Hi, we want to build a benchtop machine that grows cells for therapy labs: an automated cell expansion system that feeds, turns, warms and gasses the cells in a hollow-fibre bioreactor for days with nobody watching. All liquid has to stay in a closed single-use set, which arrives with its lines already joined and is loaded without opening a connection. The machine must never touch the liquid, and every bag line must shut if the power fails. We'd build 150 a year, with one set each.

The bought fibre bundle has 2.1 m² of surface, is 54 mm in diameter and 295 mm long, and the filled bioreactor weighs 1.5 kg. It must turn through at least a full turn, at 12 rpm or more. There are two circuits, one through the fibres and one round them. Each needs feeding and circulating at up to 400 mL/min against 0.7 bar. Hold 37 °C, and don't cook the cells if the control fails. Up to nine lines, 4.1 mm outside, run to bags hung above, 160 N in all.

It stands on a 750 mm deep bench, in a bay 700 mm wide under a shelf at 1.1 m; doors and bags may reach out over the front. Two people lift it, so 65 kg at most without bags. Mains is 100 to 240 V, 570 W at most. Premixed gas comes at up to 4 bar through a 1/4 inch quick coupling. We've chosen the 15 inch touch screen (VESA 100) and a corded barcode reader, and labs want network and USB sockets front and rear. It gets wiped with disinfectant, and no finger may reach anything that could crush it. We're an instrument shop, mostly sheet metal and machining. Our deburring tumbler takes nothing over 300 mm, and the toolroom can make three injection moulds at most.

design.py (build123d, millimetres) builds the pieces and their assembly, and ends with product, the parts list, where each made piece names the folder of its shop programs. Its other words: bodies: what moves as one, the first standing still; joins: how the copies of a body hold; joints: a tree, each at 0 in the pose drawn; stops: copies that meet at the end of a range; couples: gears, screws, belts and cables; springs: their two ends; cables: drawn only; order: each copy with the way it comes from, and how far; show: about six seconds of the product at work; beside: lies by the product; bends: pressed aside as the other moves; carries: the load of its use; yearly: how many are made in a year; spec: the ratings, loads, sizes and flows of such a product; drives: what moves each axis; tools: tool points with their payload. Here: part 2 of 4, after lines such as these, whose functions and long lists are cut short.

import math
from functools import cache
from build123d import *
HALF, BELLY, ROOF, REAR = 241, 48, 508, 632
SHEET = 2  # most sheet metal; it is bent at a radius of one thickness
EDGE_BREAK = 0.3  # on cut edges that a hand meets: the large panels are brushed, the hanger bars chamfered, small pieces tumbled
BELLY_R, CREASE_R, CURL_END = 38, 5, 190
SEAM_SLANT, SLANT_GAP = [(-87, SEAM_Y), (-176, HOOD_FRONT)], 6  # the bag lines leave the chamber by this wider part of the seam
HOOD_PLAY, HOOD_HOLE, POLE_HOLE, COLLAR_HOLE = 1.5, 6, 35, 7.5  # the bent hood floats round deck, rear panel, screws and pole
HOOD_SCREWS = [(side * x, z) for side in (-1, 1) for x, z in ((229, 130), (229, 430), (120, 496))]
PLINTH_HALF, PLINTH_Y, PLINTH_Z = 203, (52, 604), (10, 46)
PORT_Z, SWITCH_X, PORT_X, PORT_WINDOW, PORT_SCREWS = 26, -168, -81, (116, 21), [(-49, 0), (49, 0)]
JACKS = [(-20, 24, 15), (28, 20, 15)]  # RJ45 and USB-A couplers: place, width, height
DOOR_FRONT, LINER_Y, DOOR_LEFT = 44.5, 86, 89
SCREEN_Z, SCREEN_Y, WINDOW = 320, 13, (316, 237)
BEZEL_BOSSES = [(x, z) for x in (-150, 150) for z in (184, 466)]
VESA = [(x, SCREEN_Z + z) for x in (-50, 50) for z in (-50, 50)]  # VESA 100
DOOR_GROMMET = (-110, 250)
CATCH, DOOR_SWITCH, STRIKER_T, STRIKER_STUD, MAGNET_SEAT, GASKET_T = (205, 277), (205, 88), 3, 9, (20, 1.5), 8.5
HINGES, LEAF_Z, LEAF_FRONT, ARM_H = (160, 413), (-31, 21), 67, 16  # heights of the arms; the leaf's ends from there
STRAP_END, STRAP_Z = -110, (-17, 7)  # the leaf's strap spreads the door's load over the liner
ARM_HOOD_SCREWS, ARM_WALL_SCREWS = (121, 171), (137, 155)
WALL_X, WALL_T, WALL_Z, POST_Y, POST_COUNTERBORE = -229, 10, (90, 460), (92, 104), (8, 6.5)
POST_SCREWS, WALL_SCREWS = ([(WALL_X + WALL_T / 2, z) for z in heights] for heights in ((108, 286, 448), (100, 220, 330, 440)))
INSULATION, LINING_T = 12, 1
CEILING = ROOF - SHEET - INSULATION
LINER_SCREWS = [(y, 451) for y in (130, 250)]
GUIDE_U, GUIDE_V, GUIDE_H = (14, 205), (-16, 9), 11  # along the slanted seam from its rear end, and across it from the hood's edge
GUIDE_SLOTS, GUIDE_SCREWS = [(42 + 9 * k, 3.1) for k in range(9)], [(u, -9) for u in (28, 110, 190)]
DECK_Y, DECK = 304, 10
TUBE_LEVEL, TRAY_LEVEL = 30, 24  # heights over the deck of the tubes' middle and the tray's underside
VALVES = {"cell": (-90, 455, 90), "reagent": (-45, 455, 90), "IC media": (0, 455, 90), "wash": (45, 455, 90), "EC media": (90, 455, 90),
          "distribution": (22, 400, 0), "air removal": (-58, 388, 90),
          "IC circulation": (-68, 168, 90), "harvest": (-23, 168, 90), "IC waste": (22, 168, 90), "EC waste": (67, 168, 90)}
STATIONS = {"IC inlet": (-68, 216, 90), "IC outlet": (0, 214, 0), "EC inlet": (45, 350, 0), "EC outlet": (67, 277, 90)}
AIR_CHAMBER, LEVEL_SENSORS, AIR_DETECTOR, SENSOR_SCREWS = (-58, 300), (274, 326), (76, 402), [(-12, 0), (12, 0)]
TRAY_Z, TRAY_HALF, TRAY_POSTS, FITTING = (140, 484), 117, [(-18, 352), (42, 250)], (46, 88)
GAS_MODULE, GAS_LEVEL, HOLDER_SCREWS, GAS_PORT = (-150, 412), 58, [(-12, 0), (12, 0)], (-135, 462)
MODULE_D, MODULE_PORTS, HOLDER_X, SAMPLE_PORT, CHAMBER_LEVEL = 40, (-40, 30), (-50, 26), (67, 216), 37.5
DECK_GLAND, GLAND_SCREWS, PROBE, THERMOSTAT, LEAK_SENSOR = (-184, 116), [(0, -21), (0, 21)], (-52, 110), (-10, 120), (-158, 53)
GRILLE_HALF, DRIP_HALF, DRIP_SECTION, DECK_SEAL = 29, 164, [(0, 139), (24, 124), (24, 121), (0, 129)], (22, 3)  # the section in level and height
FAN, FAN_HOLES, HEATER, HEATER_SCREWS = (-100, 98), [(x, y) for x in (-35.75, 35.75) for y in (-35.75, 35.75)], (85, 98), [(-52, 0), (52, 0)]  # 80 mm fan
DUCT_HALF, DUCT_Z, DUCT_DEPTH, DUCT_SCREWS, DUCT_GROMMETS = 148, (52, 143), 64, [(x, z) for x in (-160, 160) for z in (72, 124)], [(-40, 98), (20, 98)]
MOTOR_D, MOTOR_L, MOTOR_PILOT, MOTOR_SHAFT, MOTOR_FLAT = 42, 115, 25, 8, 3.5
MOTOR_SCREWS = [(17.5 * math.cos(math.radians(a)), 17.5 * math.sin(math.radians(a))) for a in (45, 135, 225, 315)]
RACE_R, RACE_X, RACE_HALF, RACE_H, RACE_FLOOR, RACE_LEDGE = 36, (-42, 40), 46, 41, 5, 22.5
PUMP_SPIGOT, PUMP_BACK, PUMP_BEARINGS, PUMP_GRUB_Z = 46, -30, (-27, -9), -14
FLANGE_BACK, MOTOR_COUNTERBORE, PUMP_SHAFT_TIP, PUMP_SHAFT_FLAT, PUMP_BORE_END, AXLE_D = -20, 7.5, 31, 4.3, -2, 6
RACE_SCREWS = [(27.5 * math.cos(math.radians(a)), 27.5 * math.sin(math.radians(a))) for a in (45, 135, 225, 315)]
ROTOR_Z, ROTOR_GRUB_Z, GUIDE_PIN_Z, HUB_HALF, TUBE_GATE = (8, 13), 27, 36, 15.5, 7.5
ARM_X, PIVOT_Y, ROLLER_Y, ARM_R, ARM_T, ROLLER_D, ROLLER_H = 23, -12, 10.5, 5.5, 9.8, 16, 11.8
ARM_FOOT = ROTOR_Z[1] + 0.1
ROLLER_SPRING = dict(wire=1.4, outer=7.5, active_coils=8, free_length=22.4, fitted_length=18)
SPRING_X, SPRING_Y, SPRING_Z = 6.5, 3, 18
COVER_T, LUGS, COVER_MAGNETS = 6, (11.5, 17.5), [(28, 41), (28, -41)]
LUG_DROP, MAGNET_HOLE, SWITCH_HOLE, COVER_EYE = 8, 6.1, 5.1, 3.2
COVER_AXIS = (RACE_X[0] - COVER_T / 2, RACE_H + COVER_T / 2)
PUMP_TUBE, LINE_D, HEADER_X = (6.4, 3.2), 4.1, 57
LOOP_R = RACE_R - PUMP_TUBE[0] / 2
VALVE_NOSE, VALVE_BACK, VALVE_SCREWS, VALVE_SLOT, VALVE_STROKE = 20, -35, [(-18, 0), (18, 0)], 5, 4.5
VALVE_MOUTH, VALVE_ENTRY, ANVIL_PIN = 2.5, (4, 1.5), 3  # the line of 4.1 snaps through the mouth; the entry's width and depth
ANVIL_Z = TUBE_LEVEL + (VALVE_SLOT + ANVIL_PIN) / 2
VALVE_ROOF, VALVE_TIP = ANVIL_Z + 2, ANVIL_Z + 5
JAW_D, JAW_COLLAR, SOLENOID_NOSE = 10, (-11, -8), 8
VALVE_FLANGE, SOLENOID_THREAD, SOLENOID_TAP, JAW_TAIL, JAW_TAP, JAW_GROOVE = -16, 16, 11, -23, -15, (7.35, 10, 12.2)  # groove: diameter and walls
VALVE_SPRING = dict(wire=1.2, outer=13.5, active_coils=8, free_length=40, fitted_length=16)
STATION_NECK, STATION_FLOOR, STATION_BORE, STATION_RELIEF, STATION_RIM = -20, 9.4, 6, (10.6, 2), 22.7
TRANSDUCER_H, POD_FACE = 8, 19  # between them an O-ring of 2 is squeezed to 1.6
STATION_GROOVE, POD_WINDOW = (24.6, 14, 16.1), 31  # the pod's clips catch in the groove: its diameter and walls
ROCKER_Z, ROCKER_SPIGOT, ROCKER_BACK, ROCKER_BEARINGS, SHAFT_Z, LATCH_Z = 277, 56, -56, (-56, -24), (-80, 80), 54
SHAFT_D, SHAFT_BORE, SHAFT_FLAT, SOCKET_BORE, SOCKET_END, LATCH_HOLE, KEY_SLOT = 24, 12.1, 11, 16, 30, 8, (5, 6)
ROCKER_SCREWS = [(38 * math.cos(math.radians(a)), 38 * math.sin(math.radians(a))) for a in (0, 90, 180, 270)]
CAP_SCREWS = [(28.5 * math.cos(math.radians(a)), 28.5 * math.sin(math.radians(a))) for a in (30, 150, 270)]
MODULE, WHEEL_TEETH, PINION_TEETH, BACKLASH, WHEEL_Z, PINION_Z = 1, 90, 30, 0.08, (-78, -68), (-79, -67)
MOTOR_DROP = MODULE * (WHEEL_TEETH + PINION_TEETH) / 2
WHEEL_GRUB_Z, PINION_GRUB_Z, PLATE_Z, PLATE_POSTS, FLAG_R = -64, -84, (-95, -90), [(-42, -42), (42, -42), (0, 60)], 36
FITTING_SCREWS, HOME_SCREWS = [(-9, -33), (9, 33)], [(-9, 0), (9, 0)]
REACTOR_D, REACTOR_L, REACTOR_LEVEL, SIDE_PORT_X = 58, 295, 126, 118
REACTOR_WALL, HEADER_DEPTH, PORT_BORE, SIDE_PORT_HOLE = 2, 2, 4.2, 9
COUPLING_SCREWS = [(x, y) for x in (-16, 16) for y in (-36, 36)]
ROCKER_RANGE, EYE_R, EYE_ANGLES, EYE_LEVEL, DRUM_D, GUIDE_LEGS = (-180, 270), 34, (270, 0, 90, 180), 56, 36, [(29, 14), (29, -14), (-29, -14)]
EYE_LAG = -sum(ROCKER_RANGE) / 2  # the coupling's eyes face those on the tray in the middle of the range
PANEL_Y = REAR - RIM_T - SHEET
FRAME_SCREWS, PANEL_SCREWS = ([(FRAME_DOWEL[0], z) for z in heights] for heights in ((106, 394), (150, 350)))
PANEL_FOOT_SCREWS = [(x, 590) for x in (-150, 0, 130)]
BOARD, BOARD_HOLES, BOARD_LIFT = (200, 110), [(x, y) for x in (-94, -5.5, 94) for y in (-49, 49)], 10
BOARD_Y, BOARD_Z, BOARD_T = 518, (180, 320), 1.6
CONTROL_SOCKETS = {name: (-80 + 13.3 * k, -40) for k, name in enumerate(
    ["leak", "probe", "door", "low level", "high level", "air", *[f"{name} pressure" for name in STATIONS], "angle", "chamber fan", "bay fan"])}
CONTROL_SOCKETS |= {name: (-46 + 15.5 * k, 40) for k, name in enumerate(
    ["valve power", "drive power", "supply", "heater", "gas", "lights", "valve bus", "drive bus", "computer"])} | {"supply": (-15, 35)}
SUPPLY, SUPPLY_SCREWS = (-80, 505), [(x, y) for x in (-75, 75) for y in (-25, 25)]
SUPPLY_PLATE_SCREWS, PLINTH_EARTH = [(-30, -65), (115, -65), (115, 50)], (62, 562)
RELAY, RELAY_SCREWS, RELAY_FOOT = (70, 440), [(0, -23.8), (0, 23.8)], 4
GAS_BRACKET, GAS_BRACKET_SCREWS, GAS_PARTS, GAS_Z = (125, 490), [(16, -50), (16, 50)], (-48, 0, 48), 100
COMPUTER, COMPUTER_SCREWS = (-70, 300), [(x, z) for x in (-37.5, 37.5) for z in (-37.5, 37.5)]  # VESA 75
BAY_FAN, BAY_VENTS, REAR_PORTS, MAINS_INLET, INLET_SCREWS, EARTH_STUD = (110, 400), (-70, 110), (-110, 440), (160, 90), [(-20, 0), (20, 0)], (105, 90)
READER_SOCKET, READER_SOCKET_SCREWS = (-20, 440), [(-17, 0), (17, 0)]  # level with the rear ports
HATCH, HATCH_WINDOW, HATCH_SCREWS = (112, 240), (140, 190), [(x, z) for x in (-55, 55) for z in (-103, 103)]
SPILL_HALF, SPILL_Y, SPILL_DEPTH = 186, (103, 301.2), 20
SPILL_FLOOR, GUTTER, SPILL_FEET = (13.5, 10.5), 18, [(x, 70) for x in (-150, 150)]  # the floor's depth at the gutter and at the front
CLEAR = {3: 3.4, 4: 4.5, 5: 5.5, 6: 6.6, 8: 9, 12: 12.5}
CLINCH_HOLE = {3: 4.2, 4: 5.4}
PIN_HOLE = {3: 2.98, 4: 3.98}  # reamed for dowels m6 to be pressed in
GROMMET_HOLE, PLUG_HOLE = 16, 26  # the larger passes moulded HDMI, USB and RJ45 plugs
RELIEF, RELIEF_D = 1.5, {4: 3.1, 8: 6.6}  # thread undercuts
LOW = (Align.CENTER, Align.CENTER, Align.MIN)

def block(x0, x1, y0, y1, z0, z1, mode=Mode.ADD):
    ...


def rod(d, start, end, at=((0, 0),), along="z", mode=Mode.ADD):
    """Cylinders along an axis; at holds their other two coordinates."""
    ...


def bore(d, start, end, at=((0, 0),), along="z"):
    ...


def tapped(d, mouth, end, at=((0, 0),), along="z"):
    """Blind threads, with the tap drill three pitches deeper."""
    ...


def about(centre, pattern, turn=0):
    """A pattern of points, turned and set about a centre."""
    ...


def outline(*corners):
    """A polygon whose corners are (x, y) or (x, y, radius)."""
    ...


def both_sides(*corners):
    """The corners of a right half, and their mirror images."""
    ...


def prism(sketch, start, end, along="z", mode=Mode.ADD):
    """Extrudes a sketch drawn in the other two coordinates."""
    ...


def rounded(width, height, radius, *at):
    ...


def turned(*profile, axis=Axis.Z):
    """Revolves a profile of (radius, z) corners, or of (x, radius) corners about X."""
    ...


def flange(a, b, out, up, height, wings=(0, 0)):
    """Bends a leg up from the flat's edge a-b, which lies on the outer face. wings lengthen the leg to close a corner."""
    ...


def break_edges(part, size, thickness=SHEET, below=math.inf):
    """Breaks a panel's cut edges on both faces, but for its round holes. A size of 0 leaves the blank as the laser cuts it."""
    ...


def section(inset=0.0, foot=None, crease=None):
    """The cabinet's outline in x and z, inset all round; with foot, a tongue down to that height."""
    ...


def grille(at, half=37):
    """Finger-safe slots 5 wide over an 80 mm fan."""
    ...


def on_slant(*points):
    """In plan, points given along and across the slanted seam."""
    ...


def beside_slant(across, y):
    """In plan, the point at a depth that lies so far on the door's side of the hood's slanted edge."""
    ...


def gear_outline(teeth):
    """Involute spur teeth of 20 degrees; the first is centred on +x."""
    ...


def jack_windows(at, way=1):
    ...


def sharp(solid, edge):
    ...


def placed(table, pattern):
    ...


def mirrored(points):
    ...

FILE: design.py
def make_rear_panel(edge=EDGE_BREAK):
    back, foot, half = PANEL_Y + SHEET, PLINTH_Z[1] + 2 * SHEET, CURL_END - 2
    vents = rounded(5, 40, 2.5, *[(BAY_VENTS[0] + 9 * k, BAY_VENTS[1] + z) for k in range(-10, 11) for z in (0, 48)])
    with BuildPart() as part:
        prism(section(SHEET + HOOD_PLAY, foot=foot), PANEL_Y, back, "y")
        flange((-half, back, foot), (half, back, foot), (0, 0, -1), (0, -1, 0), 52)
        for window in (grille(BAY_FAN), vents, rounded(28.5, 33.5, 2, MAINS_INLET), rounded(*HATCH_WINDOW, 10, HATCH), *jack_windows(REAR_PORTS, -1), rounded(21, 16, 1, READER_SOCKET)):
            prism(window, PANEL_Y, back, "y", Mode.SUBTRACT)
        bore(CLEAR[4], PANEL_Y, back, mirrored(PANEL_SCREWS) + about(COMPUTER, COMPUTER_SCREWS) + about(REAR_PORTS, PORT_SCREWS) + about(READER_SOCKET, READER_SOCKET_SCREWS), "y")
        bore(CLEAR[5], PANEL_Y, back, about(BAY_FAN, FAN_HOLES), "y")
        bore(CLINCH_HOLE[4], PANEL_Y, back, HOOD_SCREWS + about(HATCH, HATCH_SCREWS), "y")
        bore(CLINCH_HOLE[3], PANEL_Y, back, about(MAINS_INLET, INLET_SCREWS), "y")
        bore(4, PANEL_Y, back, [EARTH_STUD], "y")
        bore(CLINCH_HOLE[4], PLINTH_Z[1], foot, PANEL_FOOT_SCREWS)
        break_edges(part, edge)
    return part.part


def make_service_hatch():
    """Opens the bay for the gas regulator and filter."""
    with BuildPart() as part:
        prism(rounded(HATCH_WINDOW[0] + 16, HATCH_WINDOW[1] + 34, 8), 0, SHEET)
        bore(CLEAR[4], 0, SHEET, HATCH_SCREWS)
    return part.part


def make_roof_liner():
    """The fixed part of the chamber's ceiling. It carries foam and tubing guide, and the hood slides off over it."""
    x, y0, y1, r = WALL_X + WALL_T, POST_Y[1], DECK_Y - 0.5, 2 * SHEET
    with BuildPart() as part:
        prism(outline((x + r, y0), beside_slant(-1, y0), beside_slant(-1, y1), (x + r, y1)), CEILING - SHEET, CEILING)
        flange((x + r, y0, CEILING), (x + r, y1, CEILING), (-1, 0, 0), (0, 0, -1), CEILING - LINER_SCREWS[0][1] + 7)
        bore(CLEAR[4], x, x + SHEET, LINER_SCREWS, "x")
        bore(CLEAR[3], CEILING - SHEET, CEILING, on_slant(*GUIDE_SCREWS))
    return part.part


def make_tubing_guide():
    """A comb along the slanted seam: nine bag lines snap into it and stand in single file, 1 clear of hood and door."""
    with BuildPart() as part:
        block(*GUIDE_U, *GUIDE_V, 0, GUIDE_H)
        bore(LINE_D + 0.2, 0, GUIDE_H, GUIDE_SLOTS)
        for u, v in GUIDE_SLOTS:
            prism(outline((u - 1.4, v), (u + 1.4, v), (u + 1.4, v + 3), (u + 2.5, GUIDE_V[1]), (u - 2.5, GUIDE_V[1]), (u - 1.4, v + 3)), 0, GUIDE_H, mode=Mode.SUBTRACT)
        bore(2.3, 0, GUIDE_H, GUIDE_SCREWS)
    return part.part


def make_drip_rail():
    """Bonded to the deck with silicone above fan and heater; it throws what runs down into the spill tray."""
    with BuildPart() as part:
        prism(outline(*[(z, level) for level, z in DRIP_SECTION]), -DRIP_HALF, DRIP_HALF, "x")
    return part.part


def make_deck_seal():
    """Seals the deck's foot to the plinth; the spill tray's rim presses into it."""
    high, thick = DECK_SEAL
    with BuildPart() as part:
        block(-SPILL_HALF, SPILL_HALF, PLINTH_Z[1], PLINTH_Z[1] + high, 0, thick)
        bore(8, 0, thick, [LEAK_SENSOR])
    return part.part


def make_chamber_wall():
    """The chamber's left wall: a plate, screwed on edge to the deck, that carries the door."""
    with BuildPart() as part:
        block(WALL_X, WALL_X + WALL_T, POST_Y[1], DECK_Y, *WALL_Z)
        tapped(4, POST_Y[1], POST_Y[1] + 9, POST_SCREWS, "y")
        tapped(5, DECK_Y, DECK_Y - 12, WALL_SCREWS, "y")
        bore(CLEAR[5], WALL_X, WALL_X + WALL_T, [(y, z) for y in ARM_WALL_SCREWS for z in HINGES], "x")
        bore(4, WALL_X, WALL_X + WALL_T, LINER_SCREWS, "x")
    return part.part


def make_supply_plate():
    """Three screws from above free the power supply with it."""
    with BuildPart() as part:
        prism(outline((-108, -72, 4), (122, -72, 4), (122, 59, 4), (-108, 59, 4)), 0, SHEET)
        bore(CLEAR[4], 0, SHEET, SUPPLY_SCREWS + SUPPLY_PLATE_SCREWS)
    return part.part


def make_heater_duct():
    """Behind the deck: it leads the fan's air through the heater and back into the chamber. Aluminium tape closes its seams"""
    x, (y0, y1), z, r = DUCT_HALF, DUCT_Z, -DECK - DUCT_DEPTH, 2 * SHEET
    with BuildPart() as part:
        block(r - x, x - r, y0 + r, y1 - r, z, z + SHEET)
        for y, way in ((y0 + r, -1), (y1 - r, 1)):
            flange((r - x, y, z), (x - r, y, z), (0, way, 0), (0, 0, 1), DUCT_DEPTH - 0.3, wings=(r, r))
        for side in (-1, 1):
            flange((side * (x - r), y0 + r, z), (side * (x - r), y1 - r, z), (side, 0, 0), (0, 0, 1), DUCT_DEPTH - r, wings=(1.5, 1.5))
            flange((side * (x - SHEET), y0 + 2 * r, -DECK - r), (side * (x - SHEET), y1 - r, -DECK - r), (0, 0, 1), (side, 0, 0), 23)
        bore(CLEAR[4], -DECK - SHEET, -DECK, DUCT_SCREWS)
        bore(GROMMET_HOLE, z, z + SHEET, DUCT_GROMMETS)
    return part.part


def make_gas_bracket():
    r, top = 2 * SHEET, GAS_Z - PLINTH_Z[1]
    with BuildPart() as part:
        block(r, 28, -70, 70, 0, SHEET)
        flange((r, -70, 0), (r, 70, 0), (-1, 0, 0), (0, 0, 1), top + 22)
        bore(CLEAR[12], 0, SHEET, [(y, top) for y in GAS_PARTS], "x")
        bore(CLINCH_HOLE[4], 0, SHEET, GAS_BRACKET_SCREWS)
    return part.part


def pan_form(width, length, height, grown):
    """A drafted pan on its rim, as a solid; grown = 0 is the forming tool's face."""
    lean = math.radians(10)
    more = grown * (1 / math.cos(lean) - math.tan(lean))
    with BuildPart() as part:
        block(-width / 2 - 12, width / 2 + 12, -length / 2 - 12, length / 2 + 12, -10, grown)
        extrude(Pos(0, 0, grown) * rounded(width + 2 * more, length + 2 * more, 16 + more), amount=height, taper=10)
        fillet(part.edges().group_by(Axis.Z)[-1], 3 + grown)
        fillet([e for e in part.edges() if abs(e.center().Z - grown) < 0.01 and abs(e.center().X) < width / 2 + 6 and abs(e.center().Y) < length / 2 + 6], 3 - grown)
    return part.part


SPILL_PAN, SPILL_WALL = (2 * SPILL_HALF - 16, SPILL_Y[1] - SPILL_Y[0] - 16, SPILL_DEPTH), 1.8
TRAY_PAN, TRAY_WALL = (2 * TRAY_HALF - 12, TRAY_Z[1] - TRAY_Z[0] - 12, TRAY_LEVEL), 1


def spill_form(grown):
    """A drafted pan on its rim, whose floor falls to a gutter along the rear wall; two dimples are its front feet."""
    (width, length, depth), (rear, front), lean = SPILL_PAN, SPILL_FLOOR, math.radians(10)
    more, top = grown * (1 / math.cos(lean) - math.tan(lean)), depth + grown
    edge = GUTTER - length / 2 + more
    with BuildPart() as part:
        extrude(Pos(0, 0, grown) * rounded(width + 2 * more, length + 2 * more, 16 + more), amount=depth, taper=10)
        prism(outline((edge - (depth - rear + 1) * math.tan(lean), top + 1), (edge, rear + grown, 5 - grown), (length / 2 + 5, front + grown), (length / 2 + 5, top + 1)), -HALF, HALF, "x", Mode.SUBTRACT)
        fillet([e for e in part.edges() if e.bounding_box().min.Z > front and sharp(part.part, e)], 1 + grown)
        with Locations(*[(x, y, front) for x, y in SPILL_FEET]):
            Cone(9 + grown, 9 + grown - (top - front) * math.tan(lean), top - front, align=LOW)
        fillet([e for e in part.edges().group_by(Axis.Z)[-1] if e.center().Y > 0], 1 + grown)
        block(-width / 2 - 12, width / 2 + 12, -length / 2 - 12, length / 2 + 12, -10, grown)
        fillet([e for e in part.edges() if abs(e.center().Z - grown) < 0.01 and abs(e.center().X) < width / 2 + 6 and abs(e.center().Y) < length / 2 + 6], 3 - grown)
    return part.part


def make_spill_tray():
    """Built bottom up; it lifts out for cleaning. 25 mL in the gutter reach the leak sensor's axis, 2.7 from its face."""
    with BuildPart() as part:
        add(spill_form(SPILL_WALL))
        add(spill_form(0), mode=Mode.SUBTRACT)
        block(-SPILL_HALF, SPILL_HALF, (SPILL_Y[0] - SPILL_Y[1]) / 2, (SPILL_Y[1] - SPILL_Y[0]) / 2, 0, 50, Mode.INTERSECT)
    return part.part


def make_door_gasket():
    """On the deck; the door's rib squeezes it from 8.5 to 6. Soft polyurethane foam, 2.5 kPa, pushes back at the catch with 18 N."""
    with BuildPart() as part:
        prism(section(7) - section(18), 0, GASKET_T)
        block(-HALF, CURL_END + 4, BELLY, ROOF - 18, 0, GASKET_T, Mode.SUBTRACT)
        block(-HALF, SEAM_SLANT[0][0] + SLANT_GAP + 2, BELLY, ROOF, 0, GASKET_T, Mode.SUBTRACT)
    return part.part


def make_pad(width, length, thickness):
    with BuildPart() as part:
        prism(rounded(width, length, 3), 0, thickness)
    return part.part


def make_hinge_gasket():
    return make_pad(10, WALL_Z[1] - WALL_Z[0], 6)


def make_sill_gasket():
    return make_pad(2 * SPILL_HALF, 10, 6)


def make_wall_foam():
    return make_pad(114, 364, 10)


def make_door_side_foam():
    return make_pad(200, 370, INSULATION)


def make_door_front_foam():
    with BuildPart() as part:
        prism(outline((-190, 70, 3), (210, 70, 3), (210, 454, 3), (-190, 454, 3)), 0, 12)
        bore(16, 0, 12, VESA + [p for p in BEZEL_BOSSES if p[1] < SCREEN_Z])
        bore(PLUG_HOLE + 10, 0, 12, [DOOR_GROMMET])
        prism(rounded(200, 30, 5, *[(STRAP_END - 97, z + sum(STRAP_Z) / 2) for z in HINGES]), 0, 12, mode=Mode.SUBTRACT)
    return part.part


def make_door_roof_foam():
    (x0, y0), (x1, y1) = SEAM_SLANT
    with BuildPart() as part:
        prism(outline((x1 + 18, LINER_Y + 4, 3), (212, LINER_Y + 4, 3), (212, y0 - 8, 3), (x0 + 18, y0 - 8, 3)), 0, INSULATION)
    return part.part


def make_hood_roof_foam():
    """Lies on the roof liner, 2 clear of the hood."""
    y0, y1, across = POST_Y[1] + 1, DECK_Y - 2, GUIDE_V[0] - 1
    with BuildPart() as part:
        prism(outline((-214, y0, 3), (*beside_slant(across, y0), 3), (*beside_slant(across, y1), 3), (-214, y1, 3)), 0, INSULATION - 2)
    return part.part


def make_screen_gasket():
    with BuildPart() as part:
        prism(rounded(WINDOW[0] + 12, WINDOW[1] + 12, 8.5) - rounded(WINDOW[0] + 1, WINDOW[1] + 1, 3), 0, 4)
    return part.part


def make_striker():
    """The magnet's keeper, screwed into the door's rib and locked by a nut."""
    with BuildPart() as part:
        turned((0, STRIKER_T), (10, STRIKER_T), (10, 0), (RELIEF_D[4] / 2, 0), (RELIEF_D[4] / 2, -RELIEF), (2, -RELIEF),
               (2, 0.5 - STRIKER_STUD), (1.5, -STRIKER_STUD), (0, -STRIKER_STUD))
    return part.part


# Roller pump. The tube leaves toward +x.

def make_pump_race():
    """Walled all round but for the tube's two gates, which no finger enters."""
    (x0, x1), (near, far), (hinge_x, hinge_z) = RACE_X, LUGS, COVER_AXIS
    with BuildPart() as part:
        prism(outline((x0, -RACE_HALF, 8), (x1, -RACE_HALF, 3), (x1, RACE_HALF, 3), (x0, RACE_HALF, 8)), 0, RACE_H)
        for side in (-1, 1):
            block(x0 - COVER_T, x0, side * near, side * far, RACE_H - LUG_DROP, RACE_H + COVER_T)
        bore(2 * RACE_R, RACE_LEDGE, RACE_H)
        for side in (-1, 1):
            block(0, x1, side * (RACE_R - TUBE_GATE), side * RACE_R, RACE_LEDGE, RACE_H, Mode.SUBTRACT)
        bore(5, 0, x1, [(0, ROTOR_GRUB_Z)], "x")
        bore(2 * RACE_R - 8, RACE_FLOOR, RACE_H)
        bore(PUMP_SPIGOT, 0, RACE_H)
        bore(CLEAR[4], 0, RACE_H, RACE_SCREWS)
        bore(MAGNET_HOLE, RACE_H - 3, RACE_H, COVER_MAGNETS[:1])
        bore(SWITCH_HOLE, 0, RACE_H, COVER_MAGNETS[1:])
        bore(PIN_HOLE[3], -far, far, [(hinge_x, hinge_z)], "y")
    return part.part


def make_pump_housing():
    """Its spigot locates the deck and the race; it holds both bearings and the lip seal."""
    r, back, shoulder = PUMP_SPIGOT / 2 - 0.02, PUMP_BACK, PUMP_BEARINGS[1] + 5
    seat = 12.005  # 24 H7 for bearings 6802: the spindle slides in, and the wave washer preloads it
    with BuildPart() as part:
        turned((12.5, 4), (r - 0.5, 4), (r, 3.5), (r, -DECK), (32.5, -DECK), (33, -DECK - 0.5), (33, FLANGE_BACK + 0.5), (32.5, FLANGE_BACK),
               (23, FLANGE_BACK), (23, back + 0.5), (22.5, back),
               (MOTOR_PILOT / 2 + 0.5, back), (MOTOR_PILOT / 2, back + 0.5), (MOTOR_PILOT / 2, PUMP_BEARINGS[0] + 0.1), (seat, PUMP_BEARINGS[0] + 0.6), (seat, shoulder), (10, shoulder), (10, -1), (12, -1), (12, 3.5))
        bore(CLEAR[4], back, 4, MOTOR_SCREWS)
        bore(MOTOR_COUNTERBORE, -16, 4, MOTOR_SCREWS)
        bore(4, FLANGE_BACK, -DECK, RACE_SCREWS)
        bore(5, 0, 33, [(0, PUMP_GRUB_Z)], "x")
    return part.part


def make_pump_shaft():
    (rear, front), seat, tip = PUMP_BEARINGS, ROTOR_Z[0], PUMP_SHAFT_TIP
    with BuildPart() as part:
        turned((0, tip), (4.5, tip), (4.98, tip - 0.5), (4.98, seat), (7, seat), (7.5, seat - 1), (7.5, front), (8.75, front), (8.75, rear + 5), (7.5, rear + 5),
               (7.5, rear + 0.5), (7, rear), (MOTOR_SHAFT / 2 + 0.5, rear), (MOTOR_SHAFT / 2, rear + 0.5), (MOTOR_SHAFT / 2, PUMP_BORE_END), (0, PUMP_BORE_END))
        block(-5, 5, PUMP_SHAFT_FLAT, 5, ROTOR_GRUB_Z - 4, tip, Mode.SUBTRACT)
        bore(4, 0, 9, [(0, PUMP_GRUB_Z)], "y")
    return part.part


def make_pump_rotor():
    """The pads at the hub's corners stop the arms' tails; the hub's flanks stop their heads."""
    pad = ARM_X - ARM_R
    half = [(HUB_HALF, 22), (HUB_HALF, -11), (pad, -17), (pad, -22)]
    with BuildPart() as part:
        rod(62, *ROTOR_Z)
        prism(outline(*half, *[(-x, -y) for x, y in half]), ROTOR_Z[1], ARM_FOOT + ARM_T - 0.2)
        rod(20, ROTOR_Z[1], RACE_H - 1)
        bore(10, ROTOR_Z[0], RACE_H)
        bore(5, *ROTOR_Z, [(ARM_X, PIVOT_Y), (-ARM_X, -PIVOT_Y)])
        for side in (-1, 1):
            bore(ROLLER_SPRING["outer"] + 0.3, side * SPRING_X, side * HUB_HALF, [(side * SPRING_Y, SPRING_Z)], "x")
        bore(4, 0, 10, [(0, ROTOR_GRUB_Z)], "y")
        bore(PIN_HOLE[4], -10, 10, [(0, GUIDE_PIN_Z)], "y")
    return part.part


def make_roller_arm():
    inner, outer, top = ARM_X - ARM_R, ARM_X + ARM_R, ARM_FOOT + ARM_T
    with BuildPart() as part:
        prism(outline((inner, ROLLER_Y), (inner, -22), (21, -22, 2), (outer, PIVOT_Y - 0.5, 5), (outer, ROLLER_Y)), ARM_FOOT, top)
        rod(2 * ARM_R, ARM_FOOT, top, [(ARM_X, ROLLER_Y)])
        bore(AXLE_D, ARM_FOOT, top, [(ARM_X, PIVOT_Y)])
        bore(5, ARM_FOOT, top, [(ARM_X, ROLLER_Y)])
        bore(ROLLER_SPRING["outer"] + 0.3, inner, SPRING_X + ROLLER_SPRING["fitted_length"], [(SPRING_Y, SPRING_Z)], "x")
    return part.part


def make_roller():
    r = ROLLER_D / 2
    with BuildPart() as part:
        turned((AXLE_D / 2, 0), (r - 0.5, 0), (r, 0.5), (r, ROLLER_H - 0.5), (r - 0.5, ROLLER_H), (AXLE_D / 2, ROLLER_H))
    return part.part


def make_spring(wire, outer, fitted_length, **_):
    with BuildPart() as part:
        rod(outer, 0, fitted_length)
        bore(outer - 2 * wire, 0, fitted_length)
    return part.part


def make_roller_spring():
    return make_spring(**ROLLER_SPRING)


def make_pump_cover():
    """Open, its tail lies against the race."""
    (x, z), tongue, edge = COVER_AXIS, LUGS[0] - 0.2, RACE_X[0] + 2.5
    half = [(x - 7, 8), (x - 1.5, tongue), (edge, tongue, 1.5), (edge, RACE_HALF, 6), (RACE_X[1] + 2, RACE_HALF, 6)]
    with BuildPart() as part:
        prism(outline(*half, *[(c[0], -c[1], *c[2:]) for c in reversed(half)]), RACE_H, RACE_H + COVER_T)
        bore(MAGNET_HOLE, RACE_H, RACE_H + 3, COVER_MAGNETS)
        bore(COVER_EYE, -tongue, tongue, [(x, z)], "y")
    return part.part


# Pinch valve. The tube runs along x and is laid in from +y.

def make_valve_body():
    """The line snaps sideways into a keyhole that keeps it in the middle of the jaw, under the anvil pin."""
    r, jaw, back, (entry, deep) = VALVE_NOSE / 2 - 0.025, JAW_D / 2, VALVE_BACK, VALVE_ENTRY
    floor, thread_r, thread_end = JAW_COLLAR[1] + VALVE_STROKE, SOLENOID_THREAD / 2, back + SOLENOID_TAP
    with BuildPart() as part:
        turned((0, VALVE_TIP), (r - 1, VALVE_TIP), (r, VALVE_TIP - 1), (r, -DECK), (21.5, -DECK), (22, -DECK - 0.5), (22, VALVE_FLANGE + 0.5), (21.5, VALVE_FLANGE),
               (12, VALVE_FLANGE), (12, back + 0.5), (11.5, back), (thread_r, back), (thread_r, thread_end), (thread_r - 0.5, thread_end), (thread_r - 0.5, floor),
               (jaw + 0.8, floor), (jaw, floor + 0.8), (jaw, VALVE_ROOF - 1), (jaw - 0.1, VALVE_ROOF - 1), (jaw - 0.1, VALVE_ROOF), (0, VALVE_ROOF))
        bore(VALVE_SLOT, -VALVE_NOSE, VALVE_NOSE, [(0, TUBE_LEVEL)], "x")
        for wide, y in ((VALVE_MOUTH, 0), (entry, VALVE_NOSE / 2 - deep)):
            block(-VALVE_NOSE, VALVE_NOSE, y, VALVE_NOSE, TUBE_LEVEL - wide / 2, TUBE_LEVEL + wide / 2, Mode.SUBTRACT)
        bore(PIN_HOLE[ANVIL_PIN], -VALVE_NOSE, VALVE_NOSE, [(0, ANVIL_Z)], "y")
        bore(CLEAR[3], VALVE_FLANGE, -DECK, VALVE_SCREWS)
    return part.part


def make_valve_jaw():
    """The spring pinches the line on the anvil pin with 28 N, less 4 for the greased O-ring (12% squeeze), and is held open with 34.
    Only without a line does the collar stop the jaw, 0.5 short of the pin."""
    r, face, (c0, c1) = JAW_D / 2 - 0.025, TUBE_LEVEL - VALVE_SLOT / 2, JAW_COLLAR
    groove, low, high = JAW_GROOVE
    with BuildPart() as part:
        turned((0, face), (r, face, 1), (r, high), (groove / 2, high), (groove / 2, low), (r, low), (r, c1), (7, c1), (7, c0), (r, c0),
               (r, JAW_TAIL + 0.5), (r - 0.5, JAW_TAIL), (0, JAW_TAIL))
        tapped(4, JAW_TAIL, JAW_TAP)
    return part.part


def make_valve_spring():
    return make_spring(**VALVE_SPRING)


def make_pressure_station():
    """Holds a transducer behind the set's pressure pod."""
    r, end, (relief, wide), (groove, low, high) = STATION_BORE / 2, STATION_NECK, STATION_RELIEF, STATION_GROOVE
    with BuildPart() as part:
        turned((r, end), (5.4, end), (6, end + 0.6), (6, -wide), (relief / 2, -wide), (relief / 2, 0), (12.5, 0), (13, 0.5), (13, low), (groove / 2, low), (groove / 2, high),
               (13, high), (13, STATION_RIM - 0.5), (12.5, STATION_RIM), (10, STATION_RIM), (9.525, STATION_RIM - 0.5), (9.525, STATION_FLOOR), (r, STATION_FLOOR))
    return part.part


# Rocker

def make_rocker_housing():
    r, back, shoulder = ROCKER_SPIGOT / 2 - 0.02, ROCKER_BACK, ROCKER_BEARINGS[1] + 12
    seat = 23.506  # 47 H7 for bearings 6005: the spindle slides in, between shoulder and cap
    with BuildPart() as part:
        turned((18, -1), (r - 0.5, -1), (r, -1.5), (r, -DECK), (42.5, -DECK), (43, -DECK - 0.5), (43, FLANGE_BACK + 0.5), (42.5, FLANGE_BACK),
               (32, FLANGE_BACK), (32, back + 0.5), (31.5, back), (24, back), (seat, back + 0.5), (seat, shoulder), (16.5, shoulder), (16.5, -8), (17.5, -8), (17.5, -1.5))
        bore(CLEAR[5], FLANGE_BACK, -DECK, ROCKER_SCREWS)
        tapped(3, back, back + 8, CAP_SCREWS)
    return part.part


def make_bearing_cap():
    with BuildPart() as part:
        rod(66, 0, SHEET)
        bore(38, 0, SHEET)
        bore(CLEAR[3], 0, SHEET, CAP_SCREWS)
    return part.part


def make_rocker_shaft():
    """Hollow; two windows take the coupling's latches, and a slot in one wall takes its key, so that it goes in one way round."""
    (z0, z1), (rear, front), (key_width, key_depth) = SHAFT_Z, ROCKER_BEARINGS, KEY_SLOT
    r, inside, socket = SHAFT_D / 2, SHAFT_BORE / 2, SOCKET_BORE / 2
    seat = 12.504  # 25 k5 for bearings 6005
    with BuildPart() as part:
        turned((inside, z0), (r - 0.5, z0), (r - 0.02, z0 + 0.5), (r - 0.02, rear), (seat, rear + 1), (seat, rear + 12), (15, rear + 12), (15, front), (seat, front), (seat, 0), (r, 1.5),
               (r, z1 - 0.5), (r - 0.5, z1), (socket + 1, z1), (socket, z1 - 1), (socket, SOCKET_END), (inside, SOCKET_END))
        block(-r, r, SHAFT_FLAT, r + 1, WHEEL_GRUB_Z - 4, WHEEL_GRUB_Z + 4, Mode.SUBTRACT)
        block(0, SHAFT_D, -key_width / 2, key_width / 2, z1 - key_depth, z1, Mode.SUBTRACT)
        bore(LATCH_HOLE, -SHAFT_D, SHAFT_D, [(0, LATCH_Z)], "y")
    return part.part


def make_rocker_wheel():
    with BuildPart() as part:
        prism(gear_outline(WHEEL_TEETH), *WHEEL_Z)
        rod(40, WHEEL_Z[1], ROCKER_BACK - 3)
        rod(31, WHEEL_Z[1], ROCKER_BACK)
        bore(SHAFT_D, WHEEL_Z[0], ROCKER_BACK)
        bore(5, 0, 20, [(0, WHEEL_GRUB_Z)], "y")
        bore(PIN_HOLE[3], *WHEEL_Z, [(0, FLAG_R)])
    return part.part


def make_rocker_pinion():
    with BuildPart() as part:
        prism(gear_outline(PINION_TEETH), *PINION_Z)
        rod(22, PLATE_Z[1] + 1, PINION_Z[0])
        bore(MOTOR_SHAFT, PLATE_Z[1], PINION_Z[1])
        bore(4, 0, 11, [(0, PINION_GRUB_Z)], "y")
    return part.part


def make_motor_plate():
    (x, low), (_, high) = PLATE_POSTS[1], PLATE_POSTS[2]
    with BuildPart() as part:
        prism(outline(*both_sides((24, -MOTOR_DROP - 25, 8), (x + 11, low - 2, 8), (16, high + 9, 8))), *PLATE_Z)
        bore(MOTOR_PILOT, *PLATE_Z, [(0, -MOTOR_DROP)])
        bore(CLEAR[4], *PLATE_Z, about((0, -MOTOR_DROP), MOTOR_SCREWS))
        bore(CLEAR[5], *PLATE_Z, PLATE_POSTS)
        bore(3, *PLATE_Z, HOME_SCREWS + about((0, FLAG_R), HOME_SCREWS))
    return part.part


def make_tray_fitting():
    """The oblong boss that locates the set's tray."""
    with BuildPart() as part:
        prism(rounded(*FITTING, FITTING[0] / 2), 0, TUBE_LEVEL)
        bore(27, 0, TUBE_LEVEL)
        bore(CLEAR[4], 0, TUBE_LEVEL, FITTING_SCREWS)
        bore(8, 12, TUBE_LEVEL, FITTING_SCREWS)
    return part.part


def make_module_holder():
    """A spring clip for the gas transfer module, with lips of 0.8; a notch round one hose port keeps it from sliding and turning."""
    lip = MODULE_D / 2 - 0.8
    with BuildPart() as part:
        block(-18, 18, -11, 11, 0, GAS_LEVEL - 15)
        rod(MODULE_D + 5, *HOLDER_X, [(0, GAS_LEVEL)], "x")
        bore(MODULE_D + 0.1, *HOLDER_X, [(0, GAS_LEVEL)], "x")
        prism(outline(*both_sides((lip, GAS_LEVEL), (lip, GAS_LEVEL + 6.5), (21, GAS_LEVEL + 10), (21, GAS_LEVEL + 30))), *HOLDER_X, "x", Mode.SUBTRACT)
        prism(rounded(7.5, 40, 3.75, (MODULE_PORTS[0], GAS_LEVEL + 16.2)), 0, MODULE_D, "y", Mode.SUBTRACT)
        bore(CLEAR[4], 0, GAS_LEVEL, HOLDER_SCREWS)
        bore(8.5, 5, GAS_LEVEL, HOLDER_SCREWS)
    return part.part


# Disposable set. It is bonded and sterilised as one closed set, and the fibres are potted in their shell.

def make_set_tray():
    """The organiser that carries the loop headers, air removal chamber, sample port and line guide, in which the lines are bonded; y = 0 is its middle."""
    at = lambda points: about((0, -sum(TRAY_Z) / 2), points)
    top, centre = (TRAY_LEVEL - 1, TRAY_LEVEL + 2), [(0, 0)]
    with BuildPart() as part:
        add(pan_form(*TRAY_PAN, TRAY_WALL))
        add(pan_form(*TRAY_PAN, 0), mode=Mode.SUBTRACT)
        block(-TRAY_HALF, TRAY_HALF, (TRAY_Z[0] - TRAY_Z[1]) / 2, (TRAY_Z[1] - TRAY_Z[0]) / 2, 0, 50, Mode.INTERSECT)
        bore(VALVE_NOSE + 2, *top, at(placed(VALVES, centre)))
        bore(POD_WINDOW, *top, at(placed(STATIONS, centre)))
        bore(CLEAR[5], *top, at(TRAY_POSTS))
        prism(rounded(FITTING[0] + 1, FITTING[1] + 1, FITTING[0], *at([(0, ROCKER_Z)])), *top, mode=Mode.SUBTRACT)
        prism(rounded(39, 19, 2.5, *at([(AIR_CHAMBER[0], z) for z in LEVEL_SENSORS] + [AIR_DETECTOR])), *top, mode=Mode.SUBTRACT)
    return part.part


def make_loop_header():
    """Joins both ends of a pump loop to their lines; it is parted across its sockets."""
    ends, foot = [(side * LOOP_R, TUBE_LEVEL) for side in (-1, 1)], TRAY_LEVEL + TRAY_WALL
    inner, outer, top = LOOP_R - 4.6, LOOP_R + 4.6, TUBE_LEVEL + 4.6
    with BuildPart() as part:
        for way in (-1, 1):
            extrude(Plane.YZ.offset(HEADER_X) * outline(*both_sides((outer, foot), (outer, top, 4), (inner, top, 4), (inner, foot + 2.5))), amount=6, dir=(way, 0, 0), taper=0.6)
        for way, d in ((-1, PUMP_TUBE[0]), (1, LINE_D)):
            with Locations(*[Pos(HEADER_X, y, z) * Rot(0, 90 * way, 0) for y, z in ends]):
                Cone(d / 2 + 0.02, d / 2 + 0.08, 6, align=LOW, mode=Mode.SUBTRACT)
    return part.part


def eyes(turn=0):
    return [p for angle in EYE_ANGLES for p in about((0, 0), [(EYE_R, 0)], angle + turn)]

def make_line_guide():
    """Stands on the tray round the rocker's shaft. The bioreactor's four lines are bonded in its eyes and wind on its drum."""
    with BuildPart() as part:
        rod(8, TRAY_LEVEL + TRAY_WALL, EYE_LEVEL, GUIDE_LEGS)
        rod(2 * EYE_R + 10, EYE_LEVEL - 2.5, EYE_LEVEL)
        rod(DRUM_D, EYE_LEVEL, SHAFT_Z[1] - 1)
        bore(DRUM_D - 5, 0, SHAFT_Z[1])
        bore(LINE_D + 0.2, EYE_LEVEL - 2.5, EYE_LEVEL, eyes())
    return part.part


def half_collar(z0, z1, way):
    """Half of the collar round the bioreactor, with its two ears between z0 and z1."""
    rod(REACTOR_D + 7, -24, 24, [(0, REACTOR_LEVEL)], "x")
    block(-24, 24, -50, 50, REACTOR_LEVEL + way * 0.5, REACTOR_LEVEL + way * 50, Mode.INTERSECT)
    prism(rounded(48, 84, 5), z0, z1)


def make_coupling():
    """Latches into the rocker's shaft by two spring arms, whose ramps let go at a pull of 20 N, and is keyed in its slot. The lines are bonded in its flange."""
    end = SHAFT_Z[1]
    with BuildPart() as stem:
        turned((5.9, LATCH_Z - 4), (7.4, LATCH_Z - 4), (7.9, LATCH_Z - 3), (7.9, end), (0, end), (0, end - 8), (5.9, end - 8))
        for side in (-1, 1):
            block(side * 2.5, side * 3.5, -9, 9, LATCH_Z - 4, end - 8, Mode.SUBTRACT)
    with BuildPart() as barbs:
        turned((7, LATCH_Z - 3), (7.9, LATCH_Z - 3), (8.65, LATCH_Z + 1), (8.65, LATCH_Z + 2.9), (7.9, LATCH_Z + 3.35), (7, LATCH_Z + 3.35))
        block(-2, 2, -9, 9, 0, end, Mode.INTERSECT)
    with BuildPart() as part:
        half_collar(REACTOR_LEVEL - 11, REACTOR_LEVEL - 0.5, -1)
        turned((0, end), (17, end), (17, end + 3), (EYE_R + 5, end + 3), (EYE_R + 5, end + 6), (12, end + 6), (12, REACTOR_LEVEL - 24), (0, REACTOR_LEVEL - 24))
        bore(REACTOR_D, -24, 24, [(0, REACTOR_LEVEL)], "x")
        add([stem.part, barbs.part])
        block(6, 11.5, -2.4, 2.4, end - 5.5, end)
        bore(LINE_D + 0.2, end, end + 6, eyes(EYE_LAG))
        bore(2.3, REACTOR_LEVEL - 11, REACTOR_LEVEL, COUPLING_SCREWS)
    return part.part


def make_coupling_strap():
    with BuildPart() as part:
        half_collar(REACTOR_LEVEL + 0.5, REACTOR_LEVEL + 4, 1)
        bore(REACTOR_D, -24, 24, [(0, REACTOR_LEVEL)], "x")
        bore(3.3, REACTOR_LEVEL, REACTOR_LEVEL + 4, COUPLING_SCREWS)
    return part.part


def make_bioreactor_shell():
    with BuildPart() as part:
        rod(REACTOR_D, -REACTOR_L / 2, REACTOR_L / 2, along="x")
        bore(REACTOR_D - 2 * REACTOR_WALL, -REACTOR_L / 2, REACTOR_L / 2, along="x")
        bore(SIDE_PORT_HOLE, -REACTOR_D, 0, [(side * SIDE_PORT_X, 0) for side in (-1, 1)], "y")
    return part.part


def make_bioreactor_cap():
    """z = 0 is the potted face of the fibres."""
    r = REACTOR_D / 2 + 0.05
    with BuildPart() as part:
        turned((r + 0.5, -10), (r + 3.5, -10), (r + 3.5, 4), (4, 9), (4, 21.5), (3.5, 22), (PORT_BORE / 2, 22), (PORT_BORE / 2, HEADER_DEPTH),
               (25, HEADER_DEPTH), (25, 0), (r, 0), (r, -9.5))
    return part.part


def make_side_port():
    r, spigot = PORT_BORE / 2, SIDE_PORT_HOLE / 2 - 0.05
    with BuildPart() as part:
        turned((r, -REACTOR_WALL), (spigot, -REACTOR_WALL), (spigot, 0), (6, 0), (6, 3), (4, 3), (4, 17.5), (3.5, 18), (r, 18))
    return part.part


# Boards

def make_board():
    with BuildPart() as part:
        prism(rounded(*BOARD, 3), 0, BOARD_T)
        bore(3.2, 0, BOARD_T, BOARD_HOLES)
    return part.part


def make_control_board():
    with BuildPart() as part:
        add(make_board())
        bore(3, 0, BOARD_T, about(CONTROL_SOCKETS["supply"], [(-6.2, -3.2), (6.2, -3.2)]))  # pegs of the Mega-Fit header
    return part.part


def make_valve_board():
    return make_board()


def make_drive_board():
    return make_board()


# Standard parts

def hexagon(across, z0, z1, mode=Mode.ADD):
    with BuildSketch() as sketch:
        RegularPolygon(across / 2, 6, major_radius=False)
    prism(sketch.sketch, z0, z1, mode=mode)


def shank(d, length):
    return [(d / 2, 0), (d / 2, 0.12 * d - length), (0.38 * d, -length), (0, -length)]


@cache
def make_button_screw(d, length):
    r, high, key = {3: (2.85, 1.65, 2), 4: (3.8, 2.2, 2.5), 5: (4.75, 2.75, 3), 6: (5.25, 3.3, 4)}[d]
    with BuildPart() as part:
        turned((0, high), (0.48 * r, high), (0.9 * r, 0.4 * high), (r, 0.15 * high), (r, 0), *shank(d, length))
        hexagon(key, 0.4 * high, high, Mode.SUBTRACT)
    return part.part


@cache
def make_cap_screw(d, length):
    r, key = {3: (2.75, 2.5), 4: (3.5, 3), 5: (4.25, 4), 6: (5, 5)}[d]
    with BuildPart() as part:
        turned((0, d), (0.9 * r, d), (r, 0.9 * d), (r, 0), *shank(d, length))
        hexagon(key, 0.45 * d, d, Mode.SUBTRACT)
    return part.part


@cache
def make_set_screw(d, length):
    with BuildPart() as part:
        turned((0, 0), *shank(d, length))
        hexagon(d / 2, -0.39 * length, 0, Mode.SUBTRACT)
    return part.part


@cache
def make_tapping_screw(d, length):
    with BuildPart() as part:
        turned((0, 0.83 * d), (0.62 * d, 0.83 * d), (0.95 * d, 0.45 * d), (0.95 * d, 0), (d / 2, 0), (d / 2, 0.8 * d - length), (0.1 * d, -length), (0, -length))
    return part.part


@cache
def make_shoulder_screw(length):
    """Shoulder 6 f9 from z = 0 up, thread M5 x 5 below."""
    r = AXLE_D / 2 - 0.025
    with BuildPart() as part:
        turned((0, length + 3), (4.5, length + 3), (4.5, length), (r, length), (r, 0), *shank(5, 5))
        hexagon(3, length + 1, length + 3, Mode.SUBTRACT)
    return part.part


def make_thumb_screw():
    with BuildPart() as part:
        turned((0, 9.5), (8, 9.5), (8, 6), (4, 6), (4, 0), *shank(4, 8))
    return part.part


@cache
def make_nut(d, across, high):
    with BuildPart() as part:
        hexagon(across, 0, high)
        bore(d, 0, high)
    return part.part


@cache
def make_clinch_nut(d):
    across, high = {3: (6.3, 1.5), 4: (7.9, 2)}[d]
    with BuildPart() as part:
        rod(across, 0, high)
        rod(CLINCH_HOLE[d], -0.9, 0)
        bore(d, -1, high)
    return part.part


@cache
def make_sleeve(inside, outside, z0, z1):
    with BuildPart() as part:
        rod(outside, z0, z1)
        bore(inside, z0, z1)
    return part.part


def make_lock_washer():
    return make_sleeve(4.3, 8, 0, 0.5)


@cache
def make_standoff(d, length):
    """Hexagonal, male-female; it stands on z = 0."""
    with BuildPart() as part:
        hexagon(d + 3, 0, length)
        rod(d, -8, 0)
        bore(d, length - 11, length)
    return part.part


@cache
def make_pin(d, length):
    with BuildPart() as part:
        turned((0, 0), (0.4 * d, 0), (d / 2, 0.1 * d), (d / 2, length - 0.1 * d), (0.4 * d, length), (0, length))
    return part.part


@cache
def make_disc(d, high):
    with BuildPart() as part:
        rod(d, 0, high)
    return part.part


@cache
def make_o_ring(inside, cord):
    with BuildPart() as part:
        Torus((inside + cord) / 2, cord / 2)
    return part.part


@cache
def make_lip_seal(shaft, outside, width):
    r, out = shaft / 2, outside / 2
    with BuildPart() as part:
        turned((out, 0), (out, width), (out - 1.2, width), (out - 1.2, 1.2), (r + 1.2, 1.2), (r + 1, width - 1), (r - 0.2, width - 1.5), (r + 0.3, 0))
    return part.part


@cache
def make_grommet(hole=GROMMET_HOLE):
    """For a hole in a panel between z = 0 and -2."""
    r = hole / 2
    with BuildPart() as part:
        turned((r - 3, 2), (r + 2, 2), (r + 2, 0), (r, 0), (r, -SHEET), (r + 1, -SHEET), (r - 0.2, -4), (r - 3, -4))
    return part.part


def make_gland():
    """A split frame whose rubber insert closes round leads that have their plugs on."""
    with BuildPart() as part:
        prism(rounded(32, 54, 5), 0, 12)
        bore(14, 0, 12)
        bore(CLEAR[4], 0, 12, GLAND_SCREWS)
    return part.part


@cache
def make_cable_clip():
    """Self-adhesive; the cables run along y."""
    with BuildPart() as part:
        prism(rounded(20, 20, 2), 0, 1.5)
        block(-9, 9, -4, 4, 1.5, 10)
        block(-7.5, 7.5, -4, 4, 1.5, 8.5, Mode.SUBTRACT)
        block(6, 7.5, -4, 4, 8.5, 10, Mode.SUBTRACT)
    return part.part


def make_foot():
    with BuildPart() as part:
        turned((0, 0), (12, 0), (15, PLINTH_Z[0]), (4, PLINTH_Z[0]), (4, 21), (0, 21))
    return part.part


def make_led():
    with BuildPart() as part:
        turned((0, 0), (2.9, 0), (2.9, 1), (2.5, 1), (2.5, 8.6, 2.4), (0, 8.6))
        block(-1.5, 1.5, -0.25, 0.25, -4, 0)
    return part.part



def make_gearmotor():
    """Planetary gearhead, brushless motor and encoder cap; z = 0 is the mounting face."""
    r = MOTOR_D / 2
    with BuildPart() as part:
        turned((4.1, -10), (4.1, 0), (10, 0), (10, 2), (MOTOR_PILOT / 2 - 0.02, 2), (MOTOR_PILOT / 2 - 0.02, 0), (r, 0), (r, -44), (r - 1, -44), (r - 1, -46), (r, -46), (r, -100),
               (r - 2, -100), (r - 2, -MOTOR_L, 2), (0, -MOTOR_L), (0, -10))
        bore(4, -8, 0, MOTOR_SCREWS)
    return part.part


def make_gearmotor_shaft():
    r = MOTOR_SHAFT / 2 - 0.01
    with BuildPart() as part:
        turned((0, -9.8), (r, -9.8), (r, 24.5), (r - 0.5, 25), (0, 25))
        block(-r, r, MOTOR_FLAT, r, 6, 25, Mode.SUBTRACT)
    return part.part


def make_solenoid():
    with BuildPart() as part:
        turned((4.6, -25), (4.6, SOLENOID_NOSE), (7.5, SOLENOID_NOSE), (8, SOLENOID_NOSE - 0.5), (8, 0), (15, 0), (15, -48), (8, -48), (8, -55), (0, -55), (0, -25))
    return part.part


def make_solenoid_plunger():
    with BuildPart() as part:
        turned((0, -25), (4.5, -25), (4.5, 12), (2, 12), (2, 18), (0, 18))
    return part.part


def make_fan():
    with BuildPart() as part:
        prism(rounded(80, 80, 4), 0, 25)
        bore(76, 2, 25)
        for turn in range(4):
            prism(Rot(0, 0, 90 * turn) * outline((2, 2), (27, 2), (27, 27), (2, 27)), 0, 2, mode=Mode.SUBTRACT)
        rod(34, 0, 23)
        with PolarLocations(26, 7), Locations(Pos(0, 0, 13) * Rot(40, 0, 0)):
            Box(20, 18, 1.2)
        bore(4.3, 0, 25, FAN_HOLES)
    return part.part


def make_heater():
    """PTC bars between fins; z = 0 lies on the deck."""
    with BuildPart() as part:
        prism(rounded(118, 20, 4), 0, 3)
        block(-44, 44, -39, 39, 0, 28)
        for x in range(-36, 37, 6):
            for y in (-19, 19):
                block(x - 2, x + 2, y - 15, y + 15, 0, 28, Mode.SUBTRACT)
        bore(CLEAR[4], 0, 3, HEATER_SCREWS)
    return part.part


def make_supply():
    with BuildPart() as part:
        block(-107.5, 107.5, -57.5, 57.5, 0, 30)
        block(92, 107.5, -48, 48, 18, 30, Mode.SUBTRACT)
        bore(4, 0, 6, SUPPLY_SCREWS)
    return part.part


def make_relay():
    with BuildPart() as part:
        block(-22.5, 22.5, -29, 29, 0, 24)
        prism(rounded(11, 11, 2, *RELAY_SCREWS), RELAY_FOOT, 24, mode=Mode.SUBTRACT)
        bore(CLEAR[4], 0, RELAY_FOOT, RELAY_SCREWS)
    return part.part


def make_computer():
    """A finned, fanless case; z = 0 is its VESA face."""
    with BuildPart() as part:
        block(-75, 75, -65, 65, 0, 45)
        for x in range(-66, 67, 12):
            block(x - 3, x + 3, -65, 65, 38, 45, Mode.SUBTRACT)
        bore(4, 0, 8, COMPUTER_SCREWS)
    return part.part


def make_screen():
    with BuildPart() as part:
        prism(rounded(336, 260, 4, (0, SCREEN_Z)), SCREEN_Y + 2, 33, "y")
        prism(rounded(260, 180, 6, (0, SCREEN_Z)), 33, LINER_Y - 30, "y")
        bore(4, LINER_Y - 40, LINER_Y - 30, VESA, "y")
    return part.part


def make_touch_panel():
    with BuildPart() as part:
        prism(rounded(336, 260, 4, (0, SCREEN_Z)), SCREEN_Y, SCREEN_Y + 2, "y")
    return part.part


def make_port_module():
    """An RJ45 and a USB-A coupler on one strip; z = 0 lies against the panel's back."""
    with BuildPart() as part:
        prism(rounded(110, 20, 4), -6, 0)
        for x, w, h in JACKS:
            block(x - w / 2, x + w / 2, -h / 2, h / 2, -28, 3.5)
        (rj45, *_), (usb, *_) = JACKS
        block(rj45 - 6, rj45 + 6, -3, 4.5, -10, 3.5, Mode.SUBTRACT)
        block(rj45 - 2.5, rj45 + 2.5, -6, -3, -10, 3.5, Mode.SUBTRACT)
        block(usb - 6.25, usb + 6.25, -2.6, 2.6, -6, 3.5, Mode.SUBTRACT)
        bore(4, -6, 0, PORT_SCREWS)
    return part.part


def make_reader_socket():
    """A USB-A coupler for the reader's plug; z = 0 lies against the panel's back."""
    with BuildPart() as part:
        prism(rounded(48, 20, 4), -6, 0)
        block(-10, 10, -7.5, 7.5, -28, 3.5)
        block(-6.25, 6.25, -2.6, 2.6, -6, 3.5, Mode.SUBTRACT)
        bore(4, -6, 0, READER_SOCKET_SCREWS)
    return part.part


def make_power_switch():
    with BuildPart() as part:
        prism(rounded(41, 24, 2), 0, 2.5)
        prism(outline((-16, 2.5), (16, 2.5), (16, 6), (0, 4), (-16, 3)), -9, 9, "y")
        prism(rounded(35.8, 18.8, 1.5), -24, 0)
        prism(outline(*both_sides((17.9, -8), (18.5, -SHEET - 0.05))), -4, 4, "y")
    return part.part


def make_mains_inlet():
    """IEC 60320 C14, with fuses and filter."""
    with BuildPart() as part:
        prism(rounded(50, 38, 5), 0, 3)
        prism(rounded(28, 33, 2.5), -36, 0)
        prism(rounded(24.5, 16.5, 2, (0, 5)), -14, 3, mode=Mode.SUBTRACT)
        bore(CLEAR[3], 0, 3, INLET_SCREWS)
    return part.part


def make_cord_socket():
    """IEC 60320 C13."""
    with BuildPart() as part:
        prism(rounded(24.55, 16.55, 2.1, (0, 5)), -14, 4)
        loft([Pos(0, 5, 4) * rounded(27, 19, 4), Pos(0, 5, 30) * rounded(13, 12, 5)])
    return part.part


def make_wall_plug():
    with BuildPart() as part:
        prism(rounded(36, 26, 6), 0, 18)
        for y in (-6.35, 6.35):
            block(-34, -18, y - 0.75, y + 0.75, 6, 12)
    return part.part


def make_gas_elbow():
    """A bulkhead elbow; z = 0 is the panel's outer face, and the inlet points along -x."""
    with BuildPart() as part:
        rod(12, -12, 0)
        hexagon(17, 0, 5)
        rod(12, 5, 30)
        rod(13, -52, 7, [(0, 26)], "x")
        with BuildSketch(Plane.YZ.offset(-52)):
            with Locations((0, 26)):
                RegularPolygon(10.5, 6)
        extrude(amount=-18)
        bore(4, -12, 26)
        bore(4, -70, 0, [(0, 26)], "x")
    return part.part


def make_gas_coupling():
    """A 1/4 inch quick coupling, along z."""
    with BuildPart() as part:
        turned((2, 0), (7, 0), (7, 10), (8.5, 10), (8.5, 26), (6, 26), (6, 32), (4.5, 32), (4.5, 42), (2, 42))
    return part.part


def make_gas_part(d, length):
    """A panel-mounted regulator, valve or filter, with a port on either side."""
    with BuildPart() as part:
        rod(12, -10, 0)
        rod(d, 0, length)
        rod(9, -d / 2 - 4, d / 2 + 4, [(0, 14)], "y")
    return part.part


def make_gas_port():
    with BuildPart() as part:
        rod(12, -22, 0)
        hexagon(17, 0, 6)
        rod(11, 6, 20)
        bore(3, -22, 20)
    return part.part


def make_barrel_sensor():
    """M8 x 1; z = 0 is its sensing face."""
    with BuildPart() as part:
        rod(8, -30, 0)
        rod(6.5, -38, -30)
    return part.part


def make_air_probe():
    """A barrel of PPS with a thin stalk; its bare bead stands in the air that the fan draws in."""
    with BuildPart() as part:
        add(make_barrel_sensor())
        turned((0, 0), (1.5, 0), (1.5, 30, 1.4), (0, 30))
    return part.part


def make_limit_thermostat():
    """Its PPS stem stands it off the deck, in the duct's air."""
    with BuildPart() as part:
        turned((0, 26), (8, 26), (8, 14), (3.5, 14), (3.5, 0), *shank(4, 8))
    return part.part


def make_angle_sensor():
    with BuildPart() as part:
        prism(rounded(26, 14, 2), 0, 3)
        rod(11, 3, 8)
        bore(CLEAR[3], 0, 3, HOME_SCREWS)
    return part.part


def make_sample_port():
    """A tee with a swabbable Luer valve; the line runs along y."""
    with BuildPart() as part:
        prism(rounded(9, 18, 2), TRAY_LEVEL + TRAY_WALL, TUBE_LEVEL + 4)
        turned((0, TUBE_LEVEL + 4), (4.5, TUBE_LEVEL + 4), (4.5, TUBE_LEVEL + 16), (3.5, TUBE_LEVEL + 16), (3.5, TUBE_LEVEL + 23), (0, TUBE_LEVEL + 23))
        bore(LINE_D + 0.2, -9, 9, [(0, TUBE_LEVEL)], "y")
        bore(2.5, TUBE_LEVEL, TUBE_LEVEL + 14)
    return part.part


def make_fork_sensor(slot, floor, high):
    with BuildPart() as part:
        prism(rounded(36, 16, 2), 0, high)
        block(-slot / 2, slot / 2, -8, 8, floor, high, Mode.SUBTRACT)
        bore(3, 0, 8, SENSOR_SCREWS)
    return part.part


def make_home_sensor():
    with BuildPart() as part:
        prism(rounded(26, 14, 2), 0, 3)
        for side in (-1, 1):
            block(-3, 3, side * 3, side * 7, 3, 10)
        bore(CLEAR[3], 0, 3, HOME_SCREWS)
    return part.part


def make_pot_magnet():
    with BuildPart() as part:
        turned((0, 4.5), (6, 4.5), (6, 0), *shank(4, 8))
    return part.part


def make_pump_tube():
    with BuildPart() as part:
        with BuildLine(Plane.XY.offset(TUBE_LEVEL)):
            Line((HEADER_X, LOOP_R), (0, LOOP_R))
            CenterArc((0, 0), LOOP_R, 90, 180)
            Line((0, -LOOP_R), (HEADER_X, -LOOP_R))
        with BuildSketch(Plane.YZ.offset(HEADER_X)):
            with Locations((LOOP_R, TUBE_LEVEL)):
                Circle(PUMP_TUBE[0] / 2)
                Circle(PUMP_TUBE[1] / 2, mode=Mode.SUBTRACT)
        sweep()
    return part.part


def make_pressure_pod():
    """Two clips hold its rim on an O-ring, so that sealed air passes its diaphragm's pressure to the transducer; pinching their tabs lets go."""
    groove, low, high = STATION_GROOVE
    with BuildPart() as clips:
        turned((10, 23), (13.1, 23), (13.1, high), (groove / 2 + 0.2, high), (13.1, low + 0.2), (14.3, low + 0.2), (14.3, TUBE_LEVEL + 5), (13.1, TUBE_LEVEL + 5), (13.1, 24.2), (10, 24.2))
        block(-3, 3, -POD_WINDOW, POD_WINDOW, 0, 2 * TUBE_LEVEL, Mode.INTERSECT)
    with BuildPart() as part:
        rod(18.9, POD_FACE, 23)
        rod(22, 23, TUBE_LEVEL + 5)
        add(clips.part)
        bore(LINE_D + 0.2, -11, 11, [(0, TUBE_LEVEL)], "x")
    return part.part
